**Background**

Our brand sells low-priced electronic pets. We need a palm-sized robot puppy that walks and talks, for children from three years up. It will be made under contract by a maker of moulded plastic toys, at 200,000 a year.

**Goals**

- It walks on a smooth, hard floor at 25 mm/s or more forward and 10 mm/s or more backward.
- It plays music, lights its eyes, and has two play modes: it repeats what the child says, or it obeys claps. A three-year-old can choose either mode, or off, with one hand and without hunting for a small button.
- It plays for 4 hours on two AAA alkaline cells (IEC R03, up to 10.5 mm across and 44.5 mm long, 3 V together), at a mean 0.6 W.
- It costs no more than 3.50 US dollars ex works, without cells.

**Constraints**

- Size: at most 110 mm long, 85 mm wide and 130 mm high.
- Mass: at most 150 g with cells.
- Nothing may come off when a child pulls an ear, the nose, the tail or a paw with 70 N for ten seconds, or twists the head or a leg with 0.34 N m.
- Children will hold a leg still while it walks. The drive must survive that.
- The cells may be reached only with a tool, and whatever fastens their cover must stay with the cover when undone. Cells put in the wrong way round must do no harm.
- The line assembles by hand, with screwdrivers and soldering irons. The toolroom can look after at most six moulds with side-moving cores for this toy.

## Design

**What the floor and the child ask**

I plan on 132 g with cells, so the dog weighs 1.3 N. At a friction of 0.35 its paws drag with about 0.45 N, which a very small motor can overcome. The child's 70 N is over fifty times the weight, so hands, not walking, size the joints. A mean 0.6 W at 3 V is 0.2 A, but draining cells average about 2.4 V, which makes it 0.25 A and 1 Ah in four hours. An AAA cell gives about 0.9 Ah at that rate, so the drive must waste little.

**One motor for four legs**

A small servo in each leg would give free gaits, but four at about a dollar each pass the cost limit by themselves. One motor therefore turns one crank shaft. Its two cranks stand half a turn apart and carry the front legs, and a rod from each swings the hind leg of its side.

The cells are the largest things in the body. Laid across it they need 51 mm with their springs and end walls. Body walls and 14.6 mm of paw on each side bring that to 84 mm, which leaves 1 mm of the 85 for draft and play. Laid lengthwise, side by side in the belly, they take a bay 23 mm wide in a body under 38 mm, with the gears above them.

**Paws that push without being lifted clear**

Each front leg hangs on a pin with a throw of 2.2 mm, and a slot in its thigh slides on a fixed peg 7.2 mm from the crank's axis. The floor is about 38 mm below the peg, so a paw sweeps 2 × 38 × 2.2/7.2 = 23 mm. Two paws give 46 mm a turn at most, and I count on 40. The paw runs round a flat oval, so reversing the motor reverses the walk.

Ratchet wheels under the paws would be simpler, but they walk one way only. Rubber soles would grip, but the returning paw still touches the floor and has to slide. The front paws therefore get a fixed tread of hard ABS, and the hind paws a free 18 mm roller.

An eccentric of 1.25 mm on each crank works a 6.6 mm lever at the hip, which swings the hind leg from 16° back to 6° forward. The rod is 1 mm steel, 3.4 mm wide. With both ends hinged it buckles at about 390 N. In acetal that would be 5 N, while the drive can push with 32 N.

**Torque between the cells and the back**

The drag of 0.45 N, times 11.6 mm of paw travel per radian, asks 5 mN m at the crank. With the linkage's losses I estimate 6, and 15 at the peaks.

The motor is a stock N10, rated at 0.14 mN m and 9,100 rpm. Three stages of 8/30 teeth and one of 8/32 give 211 to 1. At 0.88 a stage that makes 17.7 mN m and 43 rpm at the rating, and about 52 rpm when walking. A worm drive needs fewer gears, but at an efficiency of 0.35 it would give only 10 mN m. The three middle gears are one and the same moulding.

Stalled, the motor would put 73 mN m on the crank. A spring presses the output gear's ribs into a grooved disc on the shaft. They ride out at 40, which limits the last tooth to 40/6.4 = 6 N. A held paw then pushes back with as little as 2.3 N. The 2.5 mm shaft runs in plain bores of the gear case, 2.8 mm long at each end.

**The head is the switch**

A slide switch under the belly is small, and the dog must be turned over to reach it. I use the head instead: level is off, and 10° up or down selects a mode. A pocket inside the face moves the knob of a three-way slide switch. An acetal leaf spring holds the head with about 0.1 N m, or 3 N at the nose.

Two stop pins, 8 mm above the pivot, take a harder twist before the switch does. At 0.34 N m each bears 21 N, which bends it to 4 MPa.

**Legs that get pulled**

Each leg is two ABS halves. By estimate the inner half alone would fold at about 30 N sideways, so the thighs are cemented on pins above and below the peg or hip.

A front leg is held by washer-head screws on both pin and peg. The worst sideways pull is outward with the crank at its bottom, where pin and peg are only 5 mm apart. The leg then levers on the crank's shoulder, and 70 × 39/7.8 = 350 N comes on the peg's screw. Its flange presses on 9.4 mm² of rail with 37 MPa on average, not far from the yield of ABS. A larger flange would help, but the thigh has little room for one.

**Moulds, metal and bought parts**

At 200,000 a year moulding suits nearly everything: ABS for the shells, acetal or PA6 for what runs or springs, and TPE for a tail that bends. The leg halves are alike fore and aft, so three moulds make all eight. Only the lower torso, neck bracket, tail and two ears need side cores. The other shells draw along one axis, with 0.7° of draft or more on most posts and ribs.

Rods and contacts are stamped, the shaft is headed from wire and grooved, and the springs are coiled. Motor, switch, speaker, microphone, LEDs, gear pins and screws are bought.

**Wires, assembly and service**

The board stands in the head, beside the switch, microphone and eye lamps, so only four wires climb through the neck: two from the cells and two from the motor. Two more reach the speaker in the back of the head. All are soldered, without plugs. A MOSFET on the board blocks reversed cells.

Nut, contacts and the closed gearbox go into the lower torso. Hind legs and rods follow, and the cranks are pressed on. The upper torso, already carrying tail, collar and neck, is screwed on from below. Then come the front legs, bracket, board, face and back of the head, and last the cells and door.

The door hooks in front and has one captive screw at the rear. Behind the door and cells lie the torso's four screws. The cemented legs can't be opened again.

**Check against the brief**

- **Size:** met, at about 97 × 77 × 115 mm. A lowered nose adds 2 mm of length.
- **Mass:** met, at 132 g.
- **Forward walk:** 40 mm × 52 rpm = 35 mm/s on fresh cells. At their mean 2.4 V it is about 41 rpm and 27 mm/s, and below about 2.2 V it falls short of the 25. A lower gear ratio must be worked out, then tested.
- **Backward walk:** the motor is pulsed down to 38 rpm. I estimate 15 to 23 mm a turn, or 9.5 to 15 mm/s, so it may just miss. At 15 mm a turn it needs 40 rpm, so the pulsing must be reset and tested early.
- **Functions and mode choice:** the head gives the three positions. But 3 N up at the nose lifts the 1.3 N dog, so one small hand may not do. A softer leaf spring must be designed and tried with children. Sound, lights and clap control rest on the board, to be tested.
- **Four hours at 0.6 W:** likely missed, at 0.9/0.25 = 3.6 hours. The board's program therefore keeps the sound softer and the eyes dimmer, so that the motor's 0.18 W and 0.32 W for all else make 0.5 W. That is 0.21 A at 2.4 V and 0.9/0.21 = 4.3 hours, to be tested. Will the buyer take 0.5 W for the 0.6?
- **70 N pulls:** likely missed in some directions. Pulled fore or aft at the end of its swing, a front leg puts 70 × 36.2/6.9 = 370 N on its peg, or about 125 MPa, and a hind leg presses on the hip's key with about 110 MPa. These pieces would yield, and tests must show whether anything comes off. The pegs must become steel, on broad feet inside the torso since their slim ABS bosses would be crushed, and the hip's keys wider, both to be worked out. A nose pulled up or down puts 150 N on each head stop. Pins of 3.2 mm would bend to 56 MPa, so they are 4 mm, which gives 56 × (3.2/4)³ = 29 MPa. Pulled outward, the front paw has little margin and may move 12 mm. A slotted steel plate must spread the load of the peg's screw over the rail. Whether it clears the crank's screw must be checked. By estimate the neck reaches ABS's limit for lasting load at about 40 N on the nose, and the ear at 57 N, so both rely on the pull being short, and their sections must be worked out for its ten seconds. Nose and tail each hang on one screw. Its hold, above all in the tail's soft TPE, isn't shown yet and needs a sum.
- **0.34 N m twists:** the head's stops hold by the sum above. At the shoulder the peg takes up to 68 N and 23 MPa, and at the hip the rod takes 52 N. Twists about the neck or along a leg are still to be worked out. To be tested with the pulls.
- **Held leg:** the clutch limits the load. Its slip torque is to be tested.
- **Cell cover:** met, by the captive screw, whose 2 mm thread can't drop through the door's 1.7 mm hole.
- **Reversed cells:** to be tested, on the board.
- **Side cores:** met, five moulds.
- **Hand assembly:** missed in part. Besides 33 screws a dog, the door's nut needs a hot punch, the cell springs a crimping tool, and the pinion, clutch and cranks a press. Suppliers can fit springs and pinion, but will the buyer allow a hot punch, a press and cement on the line?
- **Cost:** not costed, so quotes must be set against the 3.50 dollars before release. One motor, no encoder, a repeated gear and shared leg halves serve it.

Two more trade-offs remain. The gears' contact ratio is 1.27, and falls to 1.08 with all bearing play taken up. The cranks rely on a press fit in acetal, which relaxes, and front legs hang on them. Each end of the shaft therefore has two grooves, 0.5 mm wide and 0.15 mm deep, for the acetal to creep into. A paw pushed inward pulls at this fit, so its hold must be calculated for 70 N, then tested.

**A puppy not yet safe to pull**

The model below still has ABS pegs, narrow hip keys and no rail plates. These three hold up its release until it passes the pulls. The gear ratio, the leaf spring, the sound's level and the line's tools can be settled meanwhile.

design.py (build123d, millimetres) builds the pieces and their assembly, and ends with product, the parts list, where each made piece names the folder of its shop programs. Its other words: bodies: what moves as one, the first standing still; joins: how the copies of a body hold; joints: a tree, each at 0 in the pose drawn; holds_by: the pair that keeps a setting, or hand, or load; stops: copies that meet at the end of a range; loops: pins that close a linkage; couples: gears, screws, belts and cables; rolls: how it runs on the floor; cables: drawn only; order: each copy with the way it comes from, and how far; show: about six seconds of the product at work; along: threaded on before the wire is fixed; bends: pressed aside as the other moves; yearly: how many are made in a year; spec: the ratings, loads, sizes and flows of such a product; drives: what moves each axis; balances: it walks, flies, swims or balances. Part 1 of 3:

FILE: design.py
"""Mini robot puppy: a walking, talking toy of moulded shells on two AAA cells. x is forward, y the dog's left, z up."""

import math
from functools import cache

from build123d import *


# Mouldings
WALL = 1.8
THIN_WALL = 1.3  # legs and door
DRAFT, DEEP_DRAFT = 0.7, 1.3  # posts, ribs and bores
SKIN_SLOPE = 0.022  # draft of the sculpted faces, as a slope
REVEAL = 0.08  # each rim stands back from its seam
LIP_HIGH, LIP_FROM, LIP_PLAY = 0.8, 0.92, 0.05
BURIED = 0.5  # posts and ribs end so far under the skin
LEAD_IN = 0.3
DETENT_FLANK = 38  # of the clutch's and the head's notches
GATE_R, GATE_WELL_D, GATE_STUB = 2.8, 1.4, 0.5  # a gear's pin gate leaves a stub up to so high, which needs a well or room of its own
SIDES = (1, -1)  # left, right

# Tapping screws of 2 mm in moulded bosses
PILOT_D, CLEAR_D, BOSS_D, WELL_D, WELL_BOSS_D = 1.6, 2.3, 4.4, 4.2, 6.4
SOCKET_D, SOCKET_DEEP, SEAT = 4.6, 0.8, 1.4

# Torso. Rows: x, half width, height above the seam, depth below it
SEAM_Z, DOOR_Z = 39, 30.5
TORSO_ROWS = [(-17.5, 19.5, 17.8, 15.5), (-1.5, 17.6, 17.1, 14.9), (19.5, 21, 18.3, 14.6)]
CHEST, RUMP = 13.2, 16.8  # the round ends beyond the rows
WITHERS_X, WITHERS = 18.3, (14.4, 16.3, (22, 8))  # the rise to the collar
FLANK_Y = 18.8  # flats for the thighs
SHOULDER_OPENING_D = 8.8
TORSO_SCREWS = [(x, s * y, z) for x, y, z in ((14.6, 8.6, 40.2), (-28.4, 7.2, 38)) for s in SIDES]  # where their bosses meet; over the cells and under the door
DOOR_SCREW_X, DOOR_SCREW_Z = -28.8, 29.3
CAPTIVE_LONG, CAPTIVE_WAIST_D, CAPTIVE_WAIST, CAPTIVE_HOLE_D = 6, 1.4, 3.8, 1.7  # the door's M2 screw turns freely on its waist, and its thread can't fall through the door
NUT_Z, NUT_FLATS, NUT_HIGH = 33.2, 4, 1.6  # ISO 4032 M2
NUT_RIM_D, NUT_RIM_HIGH, NUT_LIP, NUT_LIP_HOLE_D = 5.6, 1.9, 1, 2.4  # a hot punch forms the pocket's rim into a lip over the nut, which bears the screwdriver's push
DOOR_END = [(26.4, 13), (21, 19)]  # x, y of the corners of its front edge
CATCH_WIDE, CATCH_Z, CATCH_OUT = 4, (27.7, 28.9), 1.2  # the door's tongue
FLOOR_Z = DOOR_Z + THIN_WALL
SADDLE_Y, SADDLE_X, HIP_PAD_Y, HIP_PAD_LONG = (9.6, 11.2), (-4.2, 4.9), 15.6, 11
ROD_GUIDE_X, ROD_KEEPER_X = (8, 9.2), (-13.2, -12)  # ribs on either side of each rod

# Bay for two AAA cells (IEC R03: 10.5 x 44.5)
CELL_Y, CELL_Z, CELL_LONG = 6.1, 31.8, 44.3
TROUGH_D, BAY_X, BAY_WALL = 10.9, 24.3, 1.1
BAY_RIM_Z, BAY_END_Z, BAY_END_WALL = 29.4, 28.5, 1.2
STRIP, STRIP_BEND_R, CLIP_GRIP, CLIP_TOP_Z = 0.3, 0.3, 0.08, 30.3
CLIP_FREE = 4  # a clip's outer leg is bent so many degrees further than it sits, and its tip grips the wall by 0.2
PLATE_WIDE, PLATE_TOP_Z, CLIP_WIDE, BRIDGE_CLIP_Y, BRIDGE_TOP_Z = 7.6, 35.4, 3, 4.1, 33.2
TAG_WIDE, TAG_TOP_Z, TAG_HOLE_D, TAG_HOLE_Z = 2.6, 41.8, 1.5, 40.4
SPRING_D, SPRING_WIRE, SPRING_FREE = 3.5, 0.35, 7.2
SPRING_FITTED = 2 * BAY_X - STRIP - CELL_LONG

# Collar, neck and tail
COLLAR_AT, COLLAR_LEAN, COLLAR_HIGH = (19.2, 0, 55.1), 11, 4.1
COLLAR_FOOT, COLLAR_TOP, COLLAR_TOP_X = (13.7, 15.3), (12, 12.1), 0.4
COLLAR_RIM, COLLAR_RIM_DEEP, COLLAR_EDGE_R = 0.9, 1, 0.4
COLLAR_FLANGE, COLLAR_FLANGE_D = 1.0, 17
NECK_D, NECK_X = 20.6, -4.9  # from the head's pivot, like the following
NECK_WALL, NECK_TOP, NECK_PAD_Z, NECK_SEAT_Z, NECK_SCREW_Y = 1.6, -4, -14.2, -18.2, 7
WIRE_HOLE_AT, WIRE_HOLE_D = (15, -3.6), 5.6
TAIL_AT, TAIL_LEAN, TAIL_FLAT = (-29, 0, 55), 34, 0.8
TAIL_ROWS = [(0, 0, 4, 34), (-2.7, 4, 4.2, 32), (-5.5, 8.6, 4.3, 25), (-7.3, 13.4, 4, 14), (-8, 17.9, 3.2, 4), (-7.9, 21.7, 2.1, -3), (-7.7, 24.1, 1.1, -5), (-7.6, 25, 0.4, -5)]  # x, z, radius, lean
TAIL_SOCKET, TAIL_BLEND = (3.9, 3.9, (12, 9)), 5  # an upright stub, blended into the rump
TAIL_PATCH_AT, TAIL_PATCH = (-27, 0, 42), (12, 12, (30, 8))  # the part of the rump that carries the blend
TAIL_ROOT, TAIL_SEAT_THICK, TAIL_SCREW_X = (2.7, 2.6), 2.3, -0.3
TAIL_SCREW, TAIL_FLANGE, TAIL_PILOT_D = (3, 12), (7, 0.7), 2.2  # driven from inside, up the tail's middle

# Head, from its pivot: x = 0 is the seam. Masses: centre, then half width, heights up and down, lengths fore and aft
PIVOT, HEAD_LEAN, NOD = (23.7, 0, 71.1), 5, 10
SKULL_Z, SKULL = 16.5, (27.8, (27.8, 28.3), (24.5, 29.3))
CHEEKS_Z, CHEEKS = 8.8, (26.6, (10.4, 19), (27.8, 16.5))
BROW_Z, BROW = 27.5, (20, 12.6, (22.4, 10))
MUZZLE_AT, MUZZLE = (20.6, 10.3), (11, (7.5, 8.5), 13.2)
CHIN_AT, CHIN = (19.3, 6), (12.3, (6.2, 9), 11.8)
SMILE = [(0, 5.6), (7.5, 3.4), (16, 5.8)]  # y, z
SMILE_DEEP, SMILE_END, DIMPLE_AT, DIMPLE_R, DIMPLE_DEEP = 0.9, 14.2, (13.4, 5.8), 2, 0.7
EYE_AT, EYE_OUT, EYE_UP, EYE_D, EYE_DOME, SOCKET_SLOPE = (16.6, 16.9, 20.6), 36, 11.5, 19, 1.7, 0.71
LENS_SEAT, LENS_FLANGE, LENS_FLANGE_D, LENS_WALL = 1.95, 1.0, 20.2, 1.2
NOSE_Z, NOSE_BED_X = 11, 31
NOSE_OUTLINE = [(0, 2.8), (3.2, 2.4), (5.1, 0.5), (3.6, -1.9), (1.1, -3.7)]
NOSE_ROWS = [(NOSE_BED_X, 1), (32.3, 0.99), (33.2, 0.92), (33.75, 0.7), (34.05, 0.4), (34.2, 0.06)]  # x, scale
NOSE_STEM_D, NOSE_SCREW_X = 4, 27.4
HEAD_SCREWS = [(s * y, z) for y, z in ((12.4, 34.3), (19.3, 2.2)) for s in SIDES]
HEAD_SCREW_X = -SOCKET_DEEP - SEAT
GRILLE_Z, GRILLE_D, GRILLE_HOLE_D, GRILLE_HOLES = 11.7, 12, 1.4, 8
MOUTH_R = 0.3  # round the grille's holes and the screws' wells
THROAT_Y, THROAT_FRONT, THROAT_BACK = 11.3, 8, 19.2  # the opening for the neck
SPEAKER_D, SPEAKER_X, SPEAKER_RIM = 23, -21.5, 1.6
SPEAKER_CLIP_X, SPEAKER_CLIP_Z = -17.6, (25.6, 28.4)  # grips the speaker's wires

# Ears, from their middle: u forward, v up, w outward
EAR_AT, EAR_LEAN = (-3.3, 30.7, 24), 16.6
EAR_WIDE, EAR_HIGH, EAR_OUT, EAR_TAPER = 11.6, 17.5, 6.1, 0.009
EAR_IN = [(5, 3.1), (9.4, 12), (EAR_HIGH, 9.5)]  # v, depth: the upper third is a hood that runs in to the skull
EAR_TOE, EAR_RAKE, EAR_CURL = 0.07, 0.045, (0.016, 0.006)
EAR_RIM, EAR_WALL, HOOD_GAP = 2.3, 1.8, 0.15
EAR_ROOT_U, EAR_ROOT_V, EAR_ROOT, EAR_ROOT_R, EAR_ROOT_WALL = -EAR_AT[0], 9.4, (9.4, 8.4), 2.8, 1.3
TONGUE_THICK, TONGUE_V, TONGUE_END, EAR_SCREW_AT = 3, (5.8, 13), (11.4, -14.6), (9.2, -10.8)
EAR_SEAT_X, JAW_THICK, JAW_HIGH = TONGUE_THICK / 2 + 0.05, 2, 6  # the tongue's end bears on a jaw, which takes a pull at the ear's tip

# Neck bracket, board and switch, from the pivot
PIVOT_PIN_D, PIN_END_Y, STOP_PIN_D, STOP_PIN_Z = 3.6, 15.2, 4, 8
PIVOT_RIB_TOP = STOP_PIN_Z + 3.3  # just under the eye lenses' way in
CHEEK_Y, BEARING_Y, BRACKET_TOP, BRACKET_PLATE, BRACKET_FOOT = (10.8, 12.2), (12.6, 14.2), 14, 1.6, 2.9
FOOT_X, HEEL_X, HEEL_Y, BRACKET_KEY_DEEP, THRUST_D = (-7.9, 2.4), -11.4, (4.6, 9.4), 2.4, 5.4
DETENT_R, DETENT_DEEP, DETENT_PRELOAD, DETENT_Y = 11, 0.65, 0.2, (11.1, 12.3)  # three notches a side hold the head with about 0.1 N m, or 3 N on the nose
DETENT_ARM_X, DETENT_ARM_Z, DETENT_TIP_Z, DETENT_BASE, DETENT_STEM = (-9.2, -10.4), (-1.25, 5.5), 1.4, 1.6, 3
BOARD_X, BOARD_THICK, BOARD_Z, BOARD_STEP_Z, BOARD_Y = 3.2, 1.0, (-3.6, 29.6), 15, (12.2, 15.5)
BOARD_SCREW_Y, BOARD_SCREW_Z, BOARD_HOLE_D = 9.2, 10.5, 2.2
RELIEF_AT = (11.4, 26.8)  # the speaker's wires loop through this hole, which takes their pull
LED_Y, LED_Z, LED_PITCH, LED_HOLE_D, MICROPHONE_Z = 12.6, 20.6, 2.54, 0.9, 16.5
SWITCH_Z, SWITCH, KNOB, KNOB_HIGH, SWITCH_STEP = 5, (6, 12.6, 3.7), 2, 5, 2
FORK_X, FORK_Z, FORK_GAP = 10, 4.9, 2.8  # at the head's stops it has pushed the knob 1.85, and the detent draws it home
FORK_REACH = SWITCH_STEP / math.tan(math.radians(NOD))

# Legs, from the middle of the thigh. Masses: half length, heights up and down, half widths outside and inside
LEG_Y = 22.2
THIGH = (8.35, 12, (7.9, 3))
KNEE_V, KNEE = -10.5, (4.9, 2.4, (4.9, 2.9))
ANKLE_V, ANKLE = -19, (6.9, 9.7, (7.4, 6.2))
PAW_V, PAW, PAW_EDGE_R = -32, (11.5, 16, (11.2, 10.9)), 0.8
SOLE_V, SOLE = -29.4, (9.4, 7, (8.8, 8.8))
AXLE_V, WHEEL_WIDE, SLOT_WIDE, SLOT_LONG = -28, 3, 3.4, 19.2
ROLLER_D, TREAD_D, TREAD_AT, TREAD_KEY_V = 18, 16.8, (1.2, -0.6), 4.8
ROLLER_WEB = 1.4
THIGH_PINS, THIGH_PIN_D, THIGH_SCREW_V, THIGH_SEAT = [(-5.1, -4.8), (5.1, -4.8)], 2.2, -7.4, 1.2
TOP_PIN_U, TOP_PIN_V, TOP_PIN_D, TOP_PIN_LONG = 4.5, 7, 1.8, 2  # a pair, cemented above peg and hip, so that both halves bear a sideways push on the paw
TOP_PINS = [(s * TOP_PIN_U, TOP_PIN_V) for s in SIDES]
TOP_BOSS_D, TOP_FOOT_D, PIN_PLAY = 3.8, 4.6, 0.12  # a top pin's foot runs into the seat of the crank or the hip lever
SHOULDER_V, THIGH_FACE, SHOULDER_PAD, SLOT_RAIL = 8.2, 3, 0.5, 1.7
RAIL_GAP = 2.8  # the slot's rail is open toward the crank screw's counterbore
HIP_V, HIP_FACE, HIP_PAD, HIP_BOSS_D = 2, 3.2, -3.1, 9.4

# Drive: an N10 motor, three stages of 8 / 30 teeth and one of 8 / 32 give 211 to 1
MODULE, PINION_TEETH, WHEEL_TEETH, OUTPUT_TEETH, COMPOUND_GEARS = 0.4, 8, 30, 32, 3
SHIFT, BACKLASH = 0.5, 0.04  # contact ratio 1.27, and 1.08 with all the bearings' play taken up
PINION_TIP_R, PINION_ROOT_R, WHEEL_ADDENDUM, WHEEL_DEDENDUM = 2.12, 1.2, 0.3, 0.62
RATIO = (WHEEL_TEETH / PINION_TEETH) ** COMPOUND_GEARS * OUTPUT_TEETH / PINION_TEETH
CRANK_X, CRANK_Z, TRAIN_Z = 20.4, 44, 45
STAGE, LAST_STAGE = (MODULE * (PINION_TEETH + teeth) / 2 for teeth in (WHEEL_TEETH, OUTPUT_TEETH))
MOTOR_X = CRANK_X - math.sqrt(LAST_STAGE**2 - (TRAIN_Z - CRANK_Z) ** 2) - COMPOUND_GEARS * STAGE
PINION_LONG, GEAR_FACE, GEAR_HUB, GEAR_HUB_D, GEAR_STEP, FIRST_Y, END_PLAY = 3.4, 1.4, 0.2, 2.8, 1.8, 1.4, 0.15
GEAR_LONG = PINION_LONG + GEAR_FACE + GEAR_HUB
GEARS = [(MOTOR_X + (k + 1) * STAGE, FIRST_Y - k * GEAR_STEP) for k in range(COMPOUND_GEARS)]  # x, and y of the pinion's end
GEAR_PIN_D, GEAR_PIN_LONG = 1, 8
GEAR_PINS = [(x, y - (GEAR_PIN_LONG - GEAR_LONG) / 2) for x, y in GEARS]
MOTOR_D, MOTOR_FLATS, MOTOR_LONG, MOTOR_FACE_Y, MOTOR_SHAFT_D, MOTOR_SHAFT_OUT = 12, 10, 12, 3.6, 1, 2.8
MOTOR_PINION_LONG, MOTOR_TAIL_D, MOTOR_TAIL_LONG = MOTOR_SHAFT_OUT - 1, 5, 1.2
CASE_WALL, CASE_FLOOR_Y, CASE_BOTTOM_Z = 1.1, -3.1, 38.6
CASE_SCREWS, CASE_LUG, CASE_LUG_D = [(28.7, 41.2), (MOTOR_X - 8.4, TRAIN_Z)], (CASE_WALL - CASE_FLOOR_Y, 6), 4.2
CASE_DOWELS, DOWEL_D, DOWEL_LONG = [(28.8, 44.4), (MOTOR_X - 7.6, TRAIN_Z - 3.2)], 1.5, 1.6
WIRE_CLIP_X, WIRE_CLIP_Z, WIRE_CLIP_GAP, WIRE_CLIP_OUT = (7.6, 10), 48.4, 1.6, 2.6

# Slip clutch: a spring holds the output gear's ribs in a disc's grooves, and they ride out at 40 mN m when a leg is forced or held
OUTPUT_Y, OUTPUT_WEB_Y, OUTPUT_HUB_Y, OUTPUT_HUB_D = (-1.7, 0.8), -0.9, -2.5, 4.1
CLUTCH_D, CLUTCH_RIB_R, CLUTCH_RIB_HIGH, CLUTCH_RIBS = 8.6, (2.6, 4.2), 0.5, 6
CLUTCH_SPRING_D, CLUTCH_WIRE, CLUTCH_FREE, CLUTCH_FITTED = 3.8, 0.5, 5.3, 4
SHAFT_COLLAR_D, SHAFT_COLLAR_Y = 4, (OUTPUT_HUB_Y - CLUTCH_FITTED - 0.8, OUTPUT_HUB_Y - CLUTCH_FITTED)

# Cranks carry the front legs, and steel rods swing the hind ones
SHAFT_D, SHAFT_LONG, SHAFT_FLAT, TUBE_D, TUBE_Y, SPIGOT_D, SPIGOT_Y = 2.5, 31, 0.75, 6.5, 9.5, 4.6, 11.3  # the flats lie opposite, and set the cranks half a turn apart
THROW, CRANK_PIN_D, CRANK_SHOULDER_D, ECCENTRIC, ECCENTRIC_D = 2.2, 4, 6.6, 1.25, 6.4
CRANK_PRESS = 0.08  # the bore is so much under the shaft, and holds the crank on when a paw is pushed inward
SHAFT_GROOVES, SHAFT_GROOVE = (12.6, 13.9), (0.5, 0.15)  # from the dog's middle; wide, deep. The crank's acetal creeps into them as it relaxes
CRANK_DISC_D = SHOULDER_OPENING_D - 0.3  # when a leg is forced, the disc bears on the opening and spares the shaft
CRANK_Y = (SPIGOT_Y + 0.1, 14.5, 17.9, LEG_Y - THIGH_FACE - END_PLAY, LEG_Y - SHOULDER_PAD + END_PLAY)  # eccentric, disc, shoulder, pin, end
PEG_X, PEG_Z, PEG_D, PEG_Y = 21.3, 36.85, 4, (14.7, 22.7)
CRANK_FLANGE, PEG_FLANGE, HIP_FLANGE = (5.2, 0.4), (6.4, 0.7), (7.5, 0.7)  # of their washer-head screws
HIP_X, LEVER, LEVER_PIN_D, JOURNAL_D, KEY_FLATS = -18.4, 6.6, 3.2, 7, 5
LEVER_ARM, LEVER_HUB = [(1.6, 3.4), (LEVER, 2.6)], (-0.65, 4.2)  # height above the hip, radius
LEVER_Y = (10.15, 12.75, HIP_PAD_Y - END_PLAY)  # arm, hub, journal
ROD_Y, ROD_LONG, ROD_WIDE, ROD_EYE, ROD_BLEND, RUN_PLAY = (12.9, 13.9), 38.3, 3.4, 1.1, 2, 0.2
CRANK_ANGLE = 34

UPPER = Plane.XY.offset(SEAM_Z)
LOWER = Plane((0, 0, SEAM_Z), x_dir=(1, 0, 0), z_dir=(0, 0, -1))
FORE = Plane.YZ
AFT = Plane((0, 0, 0), x_dir=(0, -1, 0), z_dir=(-1, 0, 0))
HEAD = Pos(PIVOT) * Rot(Y=-HEAD_LEAN)
DECK = Plane(Pos(COLLAR_AT) * Rot(Y=COLLAR_LEAN))
TAIL_SEAT = Plane(Pos(TAIL_AT) * Rot(Y=-TAIL_LEAN))


def tan(degrees):
    return math.tan(math.radians(degrees))


def turned(a, b, degrees):
    """The point (a, b) turned from the first axis toward the second."""
    c, s = math.cos(math.radians(degrees)), math.sin(math.radians(degrees))
    return a * c - b * s, a * s + b * c


# ---------------------------------------------------------------- drafted features


def post(a, b, d, draft=DRAFT):
    """A round post or bore, d across at a, that grows by its draft toward b."""
    way = Vector(b) - Vector(a)
    plane = Plane(a, z_dir=way)
    return Solid.make_cone(d / 2, d / 2 + way.length * tan(draft), way.length, plane) if draft else Solid.make_cylinder(d / 2, way.length, plane)


def rib(x, y, z, along="Z", draft=DRAFT):
    """A rib or pocket between these limits, that grows by its draft from the first limit along its axis to the second."""
    k, spans, ends = "XYZ".index(along), (x, y, z), []
    (a0, a1), (b0, b1) = sorted(spans[k - 2]), sorted(spans[k - 1])
    for level in spans[k]:
        g = abs(level - spans[k][0]) * tan(draft)
        corners = [(level, a, b) for a, b in ((a0 - g, b0 - g), (a1 + g, b0 - g), (a1 + g, b1 + g), (a0 - g, b1 + g))]
        ends.append([c[-k:] + c[:-k] for c in corners])
    walls = [[ends[0][i - 1], ends[0][i], ends[1][i], ends[1][i - 1]] for i in range(4)]
    return Solid(Shell([Face(Wire.make_polygon(corners)) for corners in ends + walls])).fix()


def stud(tip, root, d, draft=0.0):
    """A pin with a lead-in at its tip."""
    pin = post(tip, root, d, draft)
    return pin.chamfer(LEAD_IN, None, [pin.edges().filter_by(GeomType.CIRCLE).sort_by_distance(Vector(tip))[0]])


def pilot(mouth, way, deep):
    """A tapping screw's drafted hole, which runs on into a long boss to core it out."""
    return post(mouth, Vector(mouth) + Vector(way) * deep, PILOT_D + 0.08, -DRAFT)


def gate_well(z):
    """Sunk into a gear's face at the level z, so that the gate's stub stays under it."""
    return post((GATE_R, 0, z - GATE_STUB), (GATE_R, 0, z), GATE_WELL_D, 10)


def about(middle, size):
    return middle - size / 2, middle + size / 2


def both(span, side):
    return side * span[0], side * span[1]


def oval(plane, a, b):
    return Wire([Edge.make_ellipse(a, b, plane)])


def above(plane, size=160):
    """Everything on the upper side of a plane."""
    return Solid.make_box(size, size, size / 2, Plane(plane.from_local_coords((-size / 2, -size / 2, 0)), plane.x_dir, plane.z_dir))


def vee(tip, high, foot):
    """A detent's nose or notch on +x: its point at the radius tip, blunted, its flanks so high, and a straight stem back to the radius foot."""
    land, half = 0.08, high / tan(DETENT_FLANK)
    side = [(foot, half), (tip - high, half), (tip - land * tan(DETENT_FLANK), land)]
    return Face(Wire.make_polygon([(x, -y) for x, y in side] + side[::-1]))


def slanted(plane, d, a, b, way, draft=DRAFT):
    """A disc's path along way, from the level a over its plane to b, toward which it grows by its draft."""
    way = Vector(way) / Vector(way).dot(plane.z_dir)
    grown = d + 2 * abs(b - a) * way.length**2 * tan(draft)
    return Solid.make_loft([Wire.make_circle(size / 2, plane).translate(way * level) for size, level in ((d, a), (grown, b))], ruled=True)


# ---------------------------------------------------------------- sculpted forms: each gives the distance of a point outside it


def mass(u, v, w, size, full=2.0, blunt=2.0):
    """A rounded mass of these half sizes, each one number or (plus side, minus side). full shapes its section across w, blunt its profile: 2 is an ellipse, 4 nearly square."""
    a, b, c = (r[t < 0] if isinstance(r, tuple) else r for r, t in zip(size, (u, v, w)))
    u, v, w = abs(u) / a + 1e-9, abs(v) / b + 1e-9, abs(w) / c + 1e-9
    across = (u**full + v**full) ** (1 / full)
    k = (across**blunt + w**blunt) ** (1 / blunt)
    share = (across / k) ** (blunt - 1)
    return (k - 1) / math.hypot(share * (u / across) ** (full - 1) / a, share * (v / across) ** (full - 1) / b, (w / k) ** (blunt - 1) / c)


def blend(a, b, width):
    """Two forms joined with a fillet."""
    return min(a, b) - max(width - abs(a - b), 0) ** 3 / (6 * width**2)


def carve(a, b, width):
    """What lies inside both forms, with the edge rounded."""
    return -blend(-a, -b, width)


def eased(rows, x):
    """The row at x, on a smooth curve through the given ones."""
    a, b = next(((a, b) for a, b in zip(rows, rows[1:]) if x < b[0]), rows[-2:])
    t = (1 - math.cos(math.pi * min(max((x - a[0]) / (b[0] - a[0]), 0), 1))) / 2
    return [p + (q - p) * t for p, q in zip(a[1:], b[1:])]


def torso_form(x, y, z, wall):
    wide, high, deep = eased(TORSO_ROWS, x)
    h, past = z - SEAM_Z, x - min(max(x, TORSO_ROWS[0][0]), TORSO_ROWS[-1][0])
    trunk = mass(y, h, past, (wide, (high, deep), (CHEST, RUMP)), 2.45 if h > 0 else 2.9, 2.65 if x > 0 else 2.25)
    return carve(blend(trunk, mass(x - WITHERS_X, y, h, WITHERS, blunt=4), 4), abs(y) - FLANK_Y, 2) + wall


def tail_socket_form(x, y, z, wall):
    """The stub and its blend, which runs out just under the rump's skin."""
    rump = torso_form(x, y, z, wall + 0.08 + SKIN_SLOPE * (TAIL_PATCH_AT[2] - SEAM_Z))
    stub = mass(x - TAIL_AT[0], y, z - TAIL_AT[2] + 2, TAIL_SOCKET, blunt=4 if z > TAIL_AT[2] - 2 else 2.5)
    return carve(blend(rump, stub, TAIL_BLEND), mass(x - TAIL_PATCH_AT[0], y, z - TAIL_PATCH_AT[2], TAIL_PATCH), TAIL_BLEND)


def head_form(x, y, z, wall):
    y = abs(y)
    below = eased(SMILE, y)[0] - z
    x += SMILE_DEEP * math.exp(-((below / ((2.4 if below > 0 else 0.9) + wall)) ** 2) - (y / (SMILE_END + wall)) ** 14) * min(max(x / 15, 0), 1)
    x += DIMPLE_DEEP * math.exp(-(math.dist((y, z), DIMPLE_AT) / (DIMPLE_R + wall)) ** 2) * min(max(x / 15, 0), 1)
    form = mass(y, z - SKULL_Z, x, SKULL, blunt=2.15)
    form = blend(form, mass(y, z - CHEEKS_Z, x, CHEEKS, blunt=3 if x > 0 else 2), 4)
    form = blend(form, mass(y, z - BROW_Z, x, BROW, blunt=3), 4)
    ahead, across = turned(x - EYE_AT[0], y - EYE_AT[1], -EYE_OUT)
    ahead, up = turned(ahead, z - EYE_AT[2], -EYE_UP)
    form = carve(form, 0.85 * (ahead + SOCKET_SLOPE * blend(0, EYE_D / 2 + 0.6 - math.hypot(across, up), 1.5)), 3.4)
    snout = blend(mass(y, z - MUZZLE_AT[1], x - MUZZLE_AT[0], MUZZLE, blunt=2.4), mass(y, z - CHIN_AT[1], x - CHIN_AT[0], CHIN), 3)
    return blend(form, snout, 5.2) + wall


def ear_middle(u, v):
    """How far out the ear's widest line lies."""
    return EAR_TOE * u - EAR_CURL[0] * u * u - EAR_CURL[1] * v * v


def ear_form(u, v, w, rim=0.0, wall=0.0):
    size = (EAR_WIDE * (1 - EAR_TAPER * v) - rim, EAR_HIGH - rim, (EAR_OUT - wall, *eased(EAR_IN, v)))
    return mass(u - EAR_RAKE * v, v, w, size, 2.8 if v > 0 else 4, 3)


def ear_hollow_form(u, v, w, wall):
    return ear_form(u, v, max(w - ear_middle(u, v), 0), EAR_RIM - wall, EAR_WALL - wall) + 0.03 * (w + 2)


def surface_point(form, start, way):
    """Where the ray from inside a form leaves it."""
    at = lambda t: [p + t * d for p, d in zip(start, way)]
    near, far = 0.02, 2.6
    for _ in range(10):
        middle = (near + far) / 2
        near, far = (middle, far) if form(*at(middle)) < 0 else (near, middle)
    a, b = form(*at(near)), form(*at(far))
    return at(near + (far - near) * a / (a - b))


class Skin:
    """One side of a sculpted form, drafted from its parting plane. size: its rough half sizes from the plane's origin; grid: the lines of its surface, which crowd toward the crown."""

    def __init__(self, form, plane, size, grid=(21, 21), crowd=0.0):
        self.form, self.plane, self.size, self.grid, self.crowd = form, plane, size, grid, crowd

    def points(self, ways, wall):
        origin, *axes = (tuple(v) for v in (self.plane.origin, self.plane.x_dir, self.plane.y_dir, self.plane.z_dir))
        drafted = lambda *p: self.form(*p, wall) + SKIN_SLOPE * sum((a - o) * n for a, o, n in zip(p, origin, axes[2]))
        return [surface_point(drafted, origin, [sum(w * s * axis[i] for w, s, axis in zip(way, self.size, axes)) for i in range(3)]) for way in ways]

    @cache
    def face(self, wall):
        def way(u, v):
            swing, heading = math.radians(102) * math.hypot(u, v), math.atan2(v, u)
            return math.sin(swing) * math.cos(heading), math.sin(swing) * math.sin(heading), math.cos(swing)

        us, vs = ([t * (1 - self.crowd + self.crowd * t * t) for t in (2 * k / (n - 1) - 1 for k in range(n))] for n in self.grid)
        sections = [Edge.make_spline(self.points([way(u, v) for v in vs], wall), parameters=list(range(len(vs)))) for u in us]
        return Shell.make_loft([Wire([section]) for section in sections]).face()

    @cache
    def parted(self, wall, level):
        return sorted(above(self.plane.offset(level)).split(self.face(wall), Keep.ALL), key=lambda solid: solid.volume)[-2:]

    def body(self, wall=0.0, level=None):
        """The solid to its rim; with a wall, the room inside it."""
        return self.parted(wall, level if level is not None else -0.1 if wall else REVEAL)[0]

    def trimmed(self, features, wall=BURIED):
        """Posts and ribs, ended inside the wall."""
        return [solid for feature in features for solid in feature.cut(self.parted(wall, -0.1)[1]).solids()]

    def plug(self, wall, a, b):
        """The seam's outline, set in by wall, between two levels."""
        ways = [(*turned(1, 0, 5 * k), 0) for k in range(72)]
        face = Face(Wire([Edge.make_spline(self.points(ways, wall), periodic=True)]))
        return Solid.extrude(face.translate(self.plane.z_dir * a), self.plane.z_dir * (b - a))

    def lipped(self):
        """The solid with the plug that enters the other shell's rebate, and the room inside both."""
        return self.body().fuse(self.plug(LIP_FROM, -LIP_HIGH, 0.3)), self.body(WALL, -LIP_HIGH - 0.2)

    def rebate(self):
        return self.plug(LIP_FROM - LIP_PLAY, -1, LIP_HIGH + 0.1)


BACK = Skin(torso_form, UPPER, (34, 19, 19), (51, 37))
TAIL_STUB = Skin(tail_socket_form, Plane(TAIL_PATCH_AT), (9, 9, 17), (33, 33), 0.3)
BELLY = Skin(torso_form, LOWER, (34, 19, 15), (45, 33))
FACE = Skin(head_form, FORE.shift_origin((0, 0, 12)), (27, 28, 30), (71, 85), 0.6)
NAPE = Skin(head_form, AFT.shift_origin((0, 0, SKULL_Z)), (28, 28, 29), (29, 29))
EAR_HOLLOW = Skin(ear_hollow_form, Plane.XY.offset(-10), (11, 17, 14), (35, 43))


# ---------------------------------------------------------------- torso


def moved_to_head(point):
    return (HEAD * Pos(point)).position


def flank_notches():
    """The ways through the upper torso's sides: the shoulder openings and the hips' bearings."""
    notches = []
    for s in SIDES:
        span = both((HIP_PAD_Y - 1, LEG_Y), s)
        arch = post((CRANK_X, span[0], CRANK_Z), (CRANK_X, span[1], CRANK_Z), SHOULDER_OPENING_D, 0)
        notches += [arch.fuse(rib(about(CRANK_X, SHOULDER_OPENING_D - 0.02), span, (CRANK_Z, SEAM_Z - 2))), hip_bearing(s)]
    return notches


def hip_bearing(side):
    return post((HIP_X, side * (HIP_PAD_Y - 1), SEAM_Z), (HIP_X, side * LEG_Y, SEAM_Z), JOURNAL_D + RUN_PLAY, 0)


def saddles(z):
    """Ribs from the level z to the crank's axis, which hold the gear case by its spigots, and one that bears on its rear lug."""
    up = 1 if z > CRANK_Z else -1
    ribs = [rib([CRANK_X + x for x in SADDLE_X], both(SADDLE_Y, s), (CRANK_Z + 0.05 * up, z)) for s in SIDES]
    ribs += [rib([CRANK_X + SADDLE_X[1] - x for x in (1.3, 0.1)], both((SADDLE_Y[0] - 2.4, SADDLE_Y[0] + 0.5), s), (CRANK_Z + 0.6 * up, z)) for s in SIDES]
    seat = post((CRANK_X, -LEG_Y, CRANK_Z), (CRANK_X, LEG_Y, CRANK_Z), SPIGOT_D + 0.06, 0)
    x, level = CASE_SCREWS[1]
    return [r.cut(seat) for r in ribs] + [rib((x - 2.6, x + 0.8), (3, 4.4), (level + up * (CASE_LUG_D / 2 + 0.06), z))]


def hip_pads(z):
    return [rib(about(HIP_X, HIP_PAD_LONG), both((HIP_PAD_Y, LEG_Y), s), (SEAM_Z + math.copysign(REVEAL + 0.02, z - SEAM_Z), z)) for s in SIDES]


def tail_root(grow, a, b):
    """The tail's oval root, which stands upright in the torso, between two levels over its leaning seat; in the seat's frame."""
    rim = lambda level: oval(Plane((level * tan(TAIL_LEAN), 0, level)), (TAIL_ROOT[0] + grow) / TAIL_SEAT.z_dir.Z, TAIL_ROOT[1] + grow)
    return Solid.make_loft([rim(a), rim(b)], ruled=True)


def tail_screw_room(grow=0.0):
    """Room under the tail's seat for the screw's head: in front it follows the screw's way in, behind the mould's."""
    r, deep = TAIL_FLANGE[0] / 2 + 0.2 + grow, 8
    run = deep * tan(TAIL_LEAN + 2) / 2
    top = Vector(TAIL_SCREW_X, 0, grow - TAIL_SEAT_THICK)
    return TAIL_SEAT * Solid.make_loft([oval(Plane(top), r + 0.01, r), oval(Plane(top - Vector(run, 0, deep)), r + run + 0.1, r + 0.3)], ruled=True)


def make_upper_torso():
    with BuildPart() as room:
        add(BACK.body(WALL))
        add(above(DECK.offset(-WALL)), mode=Mode.SUBTRACT)
        add([BACK.rebate(), tail_screw_room()])
    with BuildPart() as torso:
        add(BACK.body())
        add(above(DECK), mode=Mode.SUBTRACT)
        add(TAIL_STUB.body().cut(above(TAIL_SEAT)))
        add(room.part, mode=Mode.SUBTRACT)
        posts = [post((x, y, z), (x, y, 60), BOSS_D - 0.1, DEEP_DRAFT).cut(pilot((x, y, z), (0, 0, 1), 13)) for x, y, z in TORSO_SCREWS]
        keepers = [rib(ROD_KEEPER_X, both((ROD_Y[1] + 0.25, LEG_Y), s), (SEAM_Z + 4, 60)) for s in SIDES]
        add(BACK.trimmed(f.cut(above(DECK.offset(-WALL / 2))) for f in posts + saddles(60) + hip_pads(60) + keepers))
        for s in SIDES:  # pads that the neck is screwed to
            seat, top = (moved_to_head((NECK_X, s * NECK_SCREW_Y, z)) for z in (NECK_SEAT_Z, NECK_PAD_Z))
            middle = (seat + top) / 2
            pad = post(middle - Vector(0, 0, 3), middle + Vector(0, 0, 3), BOSS_D + 0.2, 0)
            add(pad.cut(above(Plane(top, z_dir=top - seat)), above(Plane(seat, z_dir=seat - top))))
            add(post(middle - Vector(0, 0, 3), middle + Vector(0, 0, 3), CLEAR_D + 0.2, 0), mode=Mode.SUBTRACT)
        add(flank_notches(), mode=Mode.SUBTRACT)
        add([post((*WIRE_HOLE_AT, 52), (*WIRE_HOLE_AT, 60), WIRE_HOLE_D, 0), TAIL_SEAT * tail_root(0.05, 1, -TAIL_SEAT_THICK - 0.1)], mode=Mode.SUBTRACT)
    return torso.part


def troughs(d, long):
    """Two round-topped troughs side by side, open to the door."""
    with BuildPart() as pair:
        for s in SIDES:
            add(post((-30, s * CELL_Y, CELL_Z), (30, s * CELL_Y, CELL_Z), d, 0).cut(above(Plane((0, 0, CELL_Z), z_dir=(0, 0, -1)))))
            add(rib((-30, 30), about(s * CELL_Y, d), (CELL_Z, 26)))
        add(rib(about(0, long + 2 * 6 * tan(DRAFT)), (-20, 20), (CELL_Z - 6, 42), draft=-DRAFT), mode=Mode.INTERSECT)
    return pair.part


@cache
def bay_room():
    with BuildPart() as room:
        add(troughs(TROUGH_D, 2 * BAY_X + 0.06))
        add(rib((BAY_X - 1.3, BAY_X + 0.14), (-2, 2), (26, BRIDGE_TOP_Z + 0.2), draft=-DRAFT))
    return room.part


def torso_wells(d=WELL_D, seat=SEAT):
    return [post((x, y, z - seat), (x, y, CELL_Z if abs(x) < BAY_X else 26), d) for x, y, z in TORSO_SCREWS]


def door_space(z, grow):
    """All that lies under the level z and behind the door's front edge."""
    (front, corner), (x, y) = DOOR_END
    half = [(front + grow, corner + grow / 2), (x + 1.5 * grow, y), (x + 1.5 * grow, 30), (-40, 30)]
    return Solid.extrude(Face(Wire.make_polygon([(x, s * y, z) for s in SIDES for x, y in half[::s]])), (15 * tan(2), 0, -15))


def catch_slot():
    return rib((DOOR_END[0][0] - 0.3, DOOR_END[0][0] + CATCH_OUT + 0.3), about(0, CATCH_WIDE + 0.4), (CATCH_Z[0] - 0.05, FLOOR_Z + 1))


def tag_slots():
    return [rib((-BAY_X - 0.08, -BAY_X + 1.2), about(s * CELL_Y, TAG_WIDE + 0.6), (36, 40), draft=0) for s in SIDES]


def peg_pilot(side, beyond=0.0):
    return post((PEG_X, side * (PEG_Y[0] - 0.5), PEG_Z), (PEG_X, side * (PEG_Y[1] + beyond), PEG_Z), PILOT_D - 0.1)


def peg(side):
    """The peg that a front leg's slot slides on. Behind the flank it stands on a boss, and a web under the rod ties that to the bay."""
    at = lambda y: (PEG_X, side * y, PEG_Z)
    with BuildPart() as part:
        add(stud(at(PEG_Y[1]), at(PEG_Y[0]), PEG_D))
        add(post(at(FLANK_Y + 0.2), at(FLANK_Y - 0.4), PEG_D + 0.02, 45))
        add(rib(about(PEG_X, PEG_D + 0.1), both((PEG_Y[0] - 1.3, FLANK_Y - 1.2), side), (PEG_Z + 1.3, DOOR_Z + 0.5)))
        add(rib(about(PEG_X, 1.8), both((SADDLE_Y[0] + 0.5, PEG_Y[0]), side), (PEG_Z + 0.9, DOOR_Z + 0.5)))
    return part.part


def door_screw_hole(grow=0.0):
    """Long enough for the door to slide off its tongue with the undone screw in it."""
    with BuildPart() as hole:
        with BuildSketch(Plane.XY.offset(DOOR_Z - 1)):
            with Locations((DOOR_SCREW_X - CATCH_OUT / 2, 0)):
                SlotCenterToCenter(CATCH_OUT, CLEAR_D + grow)
        extrude(amount=NUT_Z + 0.1 - DOOR_Z + 1)
    return hole.part


def nut_rim(high):
    top = NUT_Z + NUT_HIGH
    return post((DOOR_SCREW_X, 0, top + high), (DOOR_SCREW_X, 0, top), NUT_RIM_D)


def nut_pocket(staked=True):
    """Shut by the lip, but for a hole for the screw's tip; as moulded, it runs on through the rim to a flared mouth."""
    with BuildPart() as pocket:
        with BuildSketch(Plane.XY.offset(NUT_Z)):
            with Locations((DOOR_SCREW_X, 0)):
                RegularPolygon((NUT_FLATS - 0.04) / 2, 6, major_radius=False)
        if staked:
            extrude(amount=NUT_HIGH)
            add(post((DOOR_SCREW_X, 0, NUT_Z), (DOOR_SCREW_X, 0, NUT_Z + NUT_HIGH + NUT_LIP), NUT_LIP_HOLE_D, 0))
        else:
            extrude(amount=NUT_HIGH + NUT_RIM_HIGH - 2 * LEAD_IN)
            extrude(pocket.faces().sort_by(Axis.Z)[-1], 1, taper=-12)
    return pocket.part


def make_lower_torso():
    under = lambda z: above(Plane((0, 0, z), z_dir=(0, 0, -1)))
    (solid, room), outside = BELLY.lipped(), CELL_Y + TROUGH_D / 2 + BAY_WALL
    with BuildPart() as torso:
        add(solid)
        add(door_space(DOOR_Z, 0), mode=Mode.SUBTRACT)
        add(room.cut(door_space(FLOOR_Z, THIN_WALL)), mode=Mode.SUBTRACT)
        add([peg(s) for s in SIDES])
        add([rib(about(x, long), (-25, 25), (SEAM_Z - REVEAL, 42), draft=0) for x, long in ((CRANK_X, SHOULDER_OPENING_D + 0.6), (HIP_X, HIP_PAD_LONG + 0.6))], mode=Mode.SUBTRACT)
        add(troughs(TROUGH_D + 2 * BAY_WALL, 2 * (BAY_X + BAY_END_WALL)).cut(under(FLOOR_Z - 0.2)))
        add(rib(about(0, 2 * (BAY_X + BAY_END_WALL)), about(0, 2 * outside), (FLOOR_Z - 0.4, BAY_RIM_Z), draft=0))
        for s in SIDES:
            add([rib(both((BAY_X - 1, BAY_X + BAY_END_WALL), end), both((2.3, 8.4), s), (BAY_RIM_Z, BAY_END_Z), draft=-10) for end in SIDES])
            add(rib(ROD_GUIDE_X, both((SADDLE_Y[0] + 0.5, ROD_Y[0] - 0.3), s), (CRANK_Z + 1, DOOR_Z + 0.5)))
        bosses = [post((x, y, z + SOCKET_DEEP), (x, y, DOOR_Z + 0.5), WELL_BOSS_D) for x, y, z in TORSO_SCREWS]
        bosses += [rib(about(DOOR_SCREW_X, WELL_BOSS_D + 0.4), about(0, 2 * TORSO_SCREWS[-1][1]), (NUT_Z + NUT_HIGH + 0.6, DOOR_Z + 0.5))]
        add(BELLY.trimmed(bosses + hip_pads(DOOR_Z + 0.5)) + saddles(34))
        add(nut_rim(NUT_LIP))
        add([bay_room(), *torso_wells(), *(hip_bearing(s) for s in SIDES)], mode=Mode.SUBTRACT)
        add([post((x, y, z), (x, y, CRANK_Z), SOCKET_D) for x, y, z in TORSO_SCREWS], mode=Mode.SUBTRACT)
        add([post((x, y, z - 2), (x, y, z + 1), CLEAR_D, 0) for x, y, z in TORSO_SCREWS], mode=Mode.SUBTRACT)
        add([door_screw_hole(), nut_pocket(), *(peg_pilot(s) for s in SIDES)], mode=Mode.SUBTRACT)
        add(catch_slot(), mode=Mode.SUBTRACT)
        add(tag_slots(), mode=Mode.SUBTRACT)
    return torso.part


def lower_torso_blank():
    """As moulded, before the nut is staked in."""
    with BuildPart() as blank:
        add(make_lower_torso())
        add(nut_rim(NUT_RIM_HIGH))
        add(nut_pocket(staked=False), mode=Mode.SUBTRACT)
    return blank.part


def door_well(d=WELL_D, z=DOOR_SCREW_Z):
    return post((DOOR_SCREW_X, 0, z), (DOOR_SCREW_X, 0, 22), d)


def door_catch():
    front = DOOR_END[0][0]
    tongue = rib((front - 1, front + CATCH_OUT), about(0, CATCH_WIDE), CATCH_Z, draft=0)
    return tongue.fuse(rib((front - 2.2, front - 2 * REVEAL), about(0, CATCH_WIDE), (CATCH_Z[1], CATCH_Z[0] - 1.7), draft=0))


def door_keepers():
    """Ribs under the contacts' clips, so that these can't work off their walls while the door is shut."""
    top, under_wall = BAY_END_Z - STRIP_BEND_R - STRIP - 0.2, (BAY_X + 0.1, BAY_X + 1)
    return [rib(under_wall, about(0, 2 * BRIDGE_CLIP_Y + 2), (top, 22)), *[rib(both(under_wall, -1), about(s * CELL_Y, 2), (top, 22)) for s in SIDES]]


def make_door():
    with BuildPart() as door:
        add(BELLY.body())
        add(door_space(DOOR_Z - REVEAL, -2 * REVEAL), mode=Mode.INTERSECT)
        add(BELLY.body(THIN_WALL), mode=Mode.SUBTRACT)
        add(BELLY.trimmed([post((DOOR_SCREW_X, 0, DOOR_Z), (DOOR_SCREW_X, 0, 22), WELL_BOSS_D - 0.4), *door_keepers()], THIN_WALL / 2))
        add(door_catch())
        add([door_well(), post((DOOR_SCREW_X, 0, 28), (DOOR_SCREW_X, 0, 32), CAPTIVE_HOLE_D, 0)], mode=Mode.SUBTRACT)
    return door.part


def tail_pilot(beyond=0.0):
    return post((TAIL_SCREW_X, 0, -TAIL_SEAT_THICK - beyond), (TAIL_SCREW_X, 0, TAIL_SCREW[1] - TAIL_SEAT_THICK + 0.6), TAIL_PILOT_D, 0)

def make_tail():
    """Of 90 Shore A; z runs out of its seat."""
    sections = [oval(Plane(Rot(Y=TAIL_LEAN) * Pos(x, 0, z) * Rot(Y=-lean)), r, r * TAIL_FLAT) for x, z, r, lean in TAIL_ROWS]
    with BuildPart() as tail:
        add(Solid.make_loft(sections))
        add(tail_root(0, 0.1, 0.1 - TAIL_SEAT_THICK))
        add(tail_pilot(), mode=Mode.SUBTRACT)
    return tail.part


# ---------------------------------------------------------------- collar, neck and bracket, in the head's frame

HEAD_DECK = Plane(HEAD.inverse() * Location(DECK))
NECK_SCREWS = [(NECK_X, s * NECK_SCREW_Y) for s in SIDES]


def make_collar():
    with BuildPart() as collar:
        with BuildSketch(HEAD_DECK):
            Ellipse(*COLLAR_FOOT, rotation=0)
        with BuildSketch(HEAD_DECK.offset(COLLAR_HIGH)):
            with Locations((COLLAR_TOP_X, 0)):
                Ellipse(*COLLAR_TOP)
        loft()
        fillet(collar.faces().filter_by(GeomType.PLANE).sort_by(Axis.Z)[-1].edges(), COLLAR_EDGE_R)
        for level, inset in ((COLLAR_HIGH, COLLAR_RIM), (COLLAR_HIGH - COLLAR_RIM_DEEP, COLLAR_RIM + COLLAR_RIM_DEEP)):
            with BuildSketch(HEAD_DECK.offset(level)):
                with Locations((COLLAR_TOP_X, 0)):
                    Ellipse(*(r - inset for r in COLLAR_TOP))
        loft(mode=Mode.SUBTRACT)
        add(post((NECK_X, 0, -24), (NECK_X, 0, 0), NECK_D + 0.1).intersect(above(HEAD_DECK.offset(COLLAR_FLANGE))), mode=Mode.SUBTRACT)
        add(post((NECK_X, 0, -24), (NECK_X, 0, 0), COLLAR_FLANGE_D, 0), mode=Mode.SUBTRACT)
        add([post((x, y, -24), (x, y, 0), BOSS_D + 0.8, 0) for x, y in NECK_SCREWS], mode=Mode.SUBTRACT)
    return collar.part


def key_notch():
    """Across the neck's rim, for the key under the bracket."""
    return rib(about(0, BRACKET_PLATE + 0.06), about(0, NECK_D + 2), (NECK_TOP - BRACKET_KEY_DEEP - 0.2, NECK_TOP + 1))


def make_neck():
    with BuildPart() as neck:
        add(post((NECK_X, 0, -20), (NECK_X, 0, NECK_TOP), NECK_D - 0.1))
        add(post((NECK_X, 0, -20), (NECK_X, 0, NECK_TOP), NECK_D - 2 * NECK_WALL, -DEEP_DRAFT), mode=Mode.SUBTRACT)
        add(above(HEAD_DECK.offset(COLLAR_FLANGE)), mode=Mode.INTERSECT)
        add([post((x, y, NECK_PAD_Z), (x, y, NECK_TOP), BOSS_D + 0.2) for x, y in NECK_SCREWS])
        add([post((x, y, -20), (x, y, NECK_PAD_Z), BOSS_D + 0.8, 0) for x, y in NECK_SCREWS], mode=Mode.SUBTRACT)
        add([post((x, y, -20), (x, y, NECK_TOP), PILOT_D, 0) for x, y in NECK_SCREWS] + [key_notch()], mode=Mode.SUBTRACT)
    return neck.part


def bracket_holes(beyond=0.0):
    return [post((x, y, NECK_TOP - 0.5 - beyond), (x, y, NECK_TOP + BRACKET_FOOT + 0.3), CLEAR_D, 0) for x, y in NECK_SCREWS]


def make_bracket():
    """Its key lies in the neck's notches and takes a pull on the head; its heels and toe stand on the neck's rim."""
    sole, foot_top, half = NECK_TOP - 0.04, NECK_TOP + BRACKET_FOOT, BRACKET_PLATE / 2
    with BuildPart() as bracket:
        add([rib((0, x), about(0, 2 * CHEEK_Y[1] - 0.8), (sole, foot_top + 0.05), "X", -DRAFT) for x in FOOT_X])
        add(rib(about(0, BRACKET_PLATE), about(0, 2 * CHEEK_Y[1] - 1), (NECK_TOP, foot_top + 0.6), draft=0))
        add(rib(about(0, BRACKET_PLATE), about(0, NECK_D - 2.4), (NECK_TOP - BRACKET_KEY_DEEP, NECK_TOP), draft=0))
        for s in SIDES:
            add(rib(about(0, BRACKET_PLATE), both((BOARD_SCREW_Y - 1, CHEEK_Y[1] - 0.5), s), (NECK_TOP, BRACKET_TOP), draft=0))
            add([rib((0, x), both(CHEEK_Y, s), (sole, BRACKET_TOP), "X", -DRAFT) for x in FOOT_X])
            add(above(Plane((-half, 0, BRACKET_TOP), z_dir=(foot_top + 2 - BRACKET_TOP, 0, -half - FOOT_X[0]))), mode=Mode.SUBTRACT)
            add([stud((0, s * PIN_END_Y, 0), (0, s * CHEEK_Y[0], 0), PIVOT_PIN_D), post((0, s * (BEARING_Y[0] - END_PLAY), 0), (0, s * (CHEEK_Y[1] - 0.5), 0), THRUST_D, 0)])
            add(stud((0, s * BEARING_Y[1], STOP_PIN_Z), (0, s * CHEEK_Y[0], STOP_PIN_Z), STOP_PIN_D))
            at = (s * BOARD_SCREW_Y, BOARD_SCREW_Z)
            add([post((0, *at), (x, *at), BOSS_D, -DRAFT) for x in (BOARD_X, -2)])
            add(post((-3, *at), (4, *at), PILOT_D, 0), mode=Mode.SUBTRACT)
        add([rib((0, HEEL_X), both(HEEL_Y, s), (sole, DETENT_ARM_Z[0] - 0.2), "X", -DRAFT) for s in SIDES])
        add(bracket_holes(), mode=Mode.SUBTRACT)
    return bracket.part


def detent_plane(y, angle=0):
    """Its x points back from the pivot, turned by an angle, and its z to the left."""
    back, up = turned(-1, 0, angle)
    return Plane((0, y, 0), x_dir=(back, 0, up), z_dir=(0, 1, 0))


def make_detent_spring():
    """A tapered leaf on a stem, screwed down with the bracket. Its two noses are drawn into the rear shell's notches by their preload."""
    with BuildPart() as spring:
        with BuildSketch(Plane.XY.offset(NECK_TOP + BRACKET_FOOT)):
            with Locations((NECK_X, 0)):
                SlotCenterToCenter(2 * NECK_SCREW_Y, BOSS_D + 0.4, rotation=90)
                Rectangle(NECK_X - DETENT_ARM_X[1], DETENT_STEM, align=(Align.MAX, Align.CENTER))
            with Locations(*NECK_SCREWS):
                Circle(CLEAR_D / 2 - 0.1, mode=Mode.SUBTRACT)
        extrude(amount=DETENT_BASE)
        add([rib(DETENT_ARM_X, about(0, 2 * DETENT_Y[1]), (0, z), draft=-DRAFT) for z in DETENT_ARM_Z])
        for s in SIDES:
            add(above(Plane((0, s * DETENT_Y[1], DETENT_TIP_Z), z_dir=(0, s * (DETENT_ARM_Z[1] - DETENT_TIP_Z), DETENT_Y[1] - DETENT_STEM / 2))), mode=Mode.SUBTRACT)
            with BuildSketch(detent_plane(s * DETENT_Y[0])):
                add(vee(DETENT_R + DETENT_DEEP + DETENT_PRELOAD, DETENT_DEEP + 0.2, -sum(DETENT_ARM_X) / 2))
            extrude(amount=s * (DETENT_Y[1] - DETENT_Y[0]))
    return spring.part


# ---------------------------------------------------------------- head


def eye_plane(side):
    ahead, up = turned(1, 0, EYE_UP)
    forward, outward = turned(ahead, 0, EYE_OUT)
    return Plane((EYE_AT[0], side * EYE_AT[1], EYE_AT[2]), z_dir=(forward, side * outward, up))


EYE_SLANT = eye_plane(1).z_dir.get_angle(Vector(1, 0, 0))
LENS_PLANE = Plane(Rot(Y=EYE_SLANT))


def ear_plane(side):
    outward, up = turned(1, 0, EAR_LEAN)
    return Plane((EAR_AT[0], side * EAR_AT[1], EAR_AT[2]), x_dir=(1, 0, 0), z_dir=(0, side * outward, up))


def ear_root(inset, a, b, slope=0.012):
    """The box that an ear stands on, between two levels."""
    rim = lambda w, g: Pos(EAR_ROOT_U, EAR_ROOT_V, w) * Wire.make_rect(*(size + 2 * g for size in EAR_ROOT))
    rounded = lambda wire, r: wire.fillet_2d(r, wire.vertices())
    return Solid.make_loft([rounded(rim(w, slope * w - inset), EAR_ROOT_R + slope * w - inset) for w in (a, b)], ruled=True)


def skull_barrel(inset, start=-25):
    """What the skull sweeps as the shells close, in the ear's frame."""
    return post(*(ear_plane(-1).to_local_coords(Vector(x, 0, SKULL_Z)) for x in (start, 25)), 2 * (SKULL[0] - inset), 0)


def throat_outline():
    with BuildSketch(Plane.XY.offset(-20)) as throat:
        with BuildLine():
            for x, bulge in ((THROAT_FRONT, 0.6), (-THROAT_BACK, 0.75)):
                for s in SIDES:
                    Bezier((0, s * THROAT_Y), (bulge * x, s * (THROAT_Y - 0.3)), (x, s * bulge * THROAT_Y), (x, 0))
        make_face()
    return throat.sketch.face().outer_wire()


def seam_notches(throat):
    """The throat of this outline and the holes for the ears' roots, through both head shells."""
    right = ear_plane(-1) * ear_root(-0.08, -9.4, 0)
    return [Solid.extrude(Face(throat), (0, 0, 18.6)), right, right.mirror(Plane.XZ)]


def ear_screw_at(side):
    at = ear_plane(-1).from_local_coords((0, *EAR_SCREW_AT))
    return -side * at.Y, at.Z


def pivot_ribs(x):
    """Ribs from the seam to x, each with half a pivot bearing and a stop for the bracket's second pin."""
    way, ribs = math.copysign(1, x), []
    stop = STOP_PIN_Z * math.sin(math.radians(NOD)) + STOP_PIN_D / 2
    for s in SIDES:
        bearing = post((0, s * 10, 0), (0, s * 17, 0), PIVOT_PIN_D + RUN_PLAY, 0)
        window = rib((-way, way * stop), both((10, 17), s), about(STOP_PIN_Z, STOP_PIN_D + 0.8), "X", 0)
        ribs.append(rib((way * 0.02, x), both(BEARING_Y, s), (-3.6, PIVOT_RIB_TOP), "X").cut(bearing, window))
    return ribs


def detent_track(side):
    """On the inner side of the rear shell's pivot rib: an arc with a notch for each of the head's three positions."""
    with BuildPart() as track:
        add(rib((1.2 - DETENT_R, -30), both((DETENT_Y[0], BEARING_Y[0] + 0.5), side), (-3.4, 3.4), "X"))
        with BuildSketch(detent_plane(0)):
            Circle(DETENT_R)
            with PolarLocations(0, 3, -NOD, 2 * NOD, endpoint=True):
                add(vee(DETENT_R + DETENT_DEEP, DETENT_DEEP + 0.04, DETENT_R - 0.2))
        extrude(amount=side * (BEARING_Y[0] + 1), mode=Mode.SUBTRACT)
    return track.part


def nose_outline(x, size, grow=0.0):
    half = [(y * size + grow * y / math.hypot(y, z), z * size + grow * z / math.hypot(y, z)) for y, z in NOSE_OUTLINE]
    return Wire([Edge.make_spline([(x, y, NOSE_Z + z) for y, z in half + [(-y, z) for y, z in half[:0:-1]]], periodic=True)])


def eye_openings():
    return [slanted(eye_plane(s), EYE_D - 0.1, 2, -4, (1, 0, 0)) for s in SIDES]


def make_face_shell():
    fork = rib((FORK_X, 36), about(0, 6.4), about(FORK_Z, FORK_GAP + 2.2), "X")
    slot = rib((FORK_X, 36), about(0, 4.2), about(FORK_Z, FORK_GAP), "X", -DRAFT)
    mouth = rib((FORK_X + 0.9, FORK_X - 0.1), about(0, 4.1), about(FORK_Z, FORK_GAP - 0.1), "X", 25)
    solid, room = FACE.lipped()
    with BuildPart() as face:
        add(solid)
        add(room, mode=Mode.SUBTRACT)
        add(seam_notches(throat_outline()), mode=Mode.SUBTRACT)
        inside = [post((-SOCKET_DEEP, y, z), (30, y, z), BOSS_D).cut(pilot((-SOCKET_DEEP, y, z), (1, 0, 0), 14)) for y, z in HEAD_SCREWS] + pivot_ribs(30) + [fork.cut(slot, mouth)]
        inside += [post((NOSE_SCREW_X, 0, NOSE_Z), (36, 0, NOSE_Z), NOSE_STEM_D + 2.2), Solid.extrude(Face(nose_outline(NOSE_BED_X - 1.2, 1, 0.6)), (5, 0, 0))]
        for feature in FACE.trimmed(inside):
            add(feature)
        add(eye_openings(), mode=Mode.SUBTRACT)
        add([slanted(eye_plane(s), LENS_FLANGE_D + 0.2, -LENS_SEAT, -9, (1, 0, 0)) for s in SIDES], mode=Mode.SUBTRACT)
        add(Solid.extrude(Face(nose_outline(NOSE_BED_X, 1, 0.08)), (6, 0, 0)), mode=Mode.SUBTRACT)
        add(post((26, 0, NOSE_Z), (33, 0, NOSE_Z), NOSE_STEM_D + 0.15), mode=Mode.SUBTRACT)
    return face.part


def head_wells(d=WELL_D, x=HEAD_SCREW_X):
    return [post((x, y, z), (-30, y, z), d) for y, z in HEAD_SCREWS]


def ear_boss(side):
    """The boss that an ear is screwed to, and the web from the nearest screw's well, which ends in the jaw under the ear's tongue."""
    y, z = ear_screw_at(-1)
    low, end = TONGUE_V[0] - 0.06, TONGUE_END[1]
    web = rib((EAR_ROOT_U + TONGUE_THICK / 2, -30), (low - JAW_HIGH, TONGUE_V[1] + 0.5), (end, end + JAW_THICK), "X")
    room = rib((EAR_ROOT_U - EAR_SEAT_X - 0.1, 10), (low, 20), (end - 2, end + 4), "X", 0)
    right = [post((-EAR_SEAT_X, y, z), (-30, y, z), BOSS_D).cut(pilot((-EAR_SEAT_X, y, z), (-1, 0, 0), 9.5)), ear_plane(-1) * web.cut(room)]
    return right if side < 0 else [feature.mirror(Plane.XZ) for feature in right]
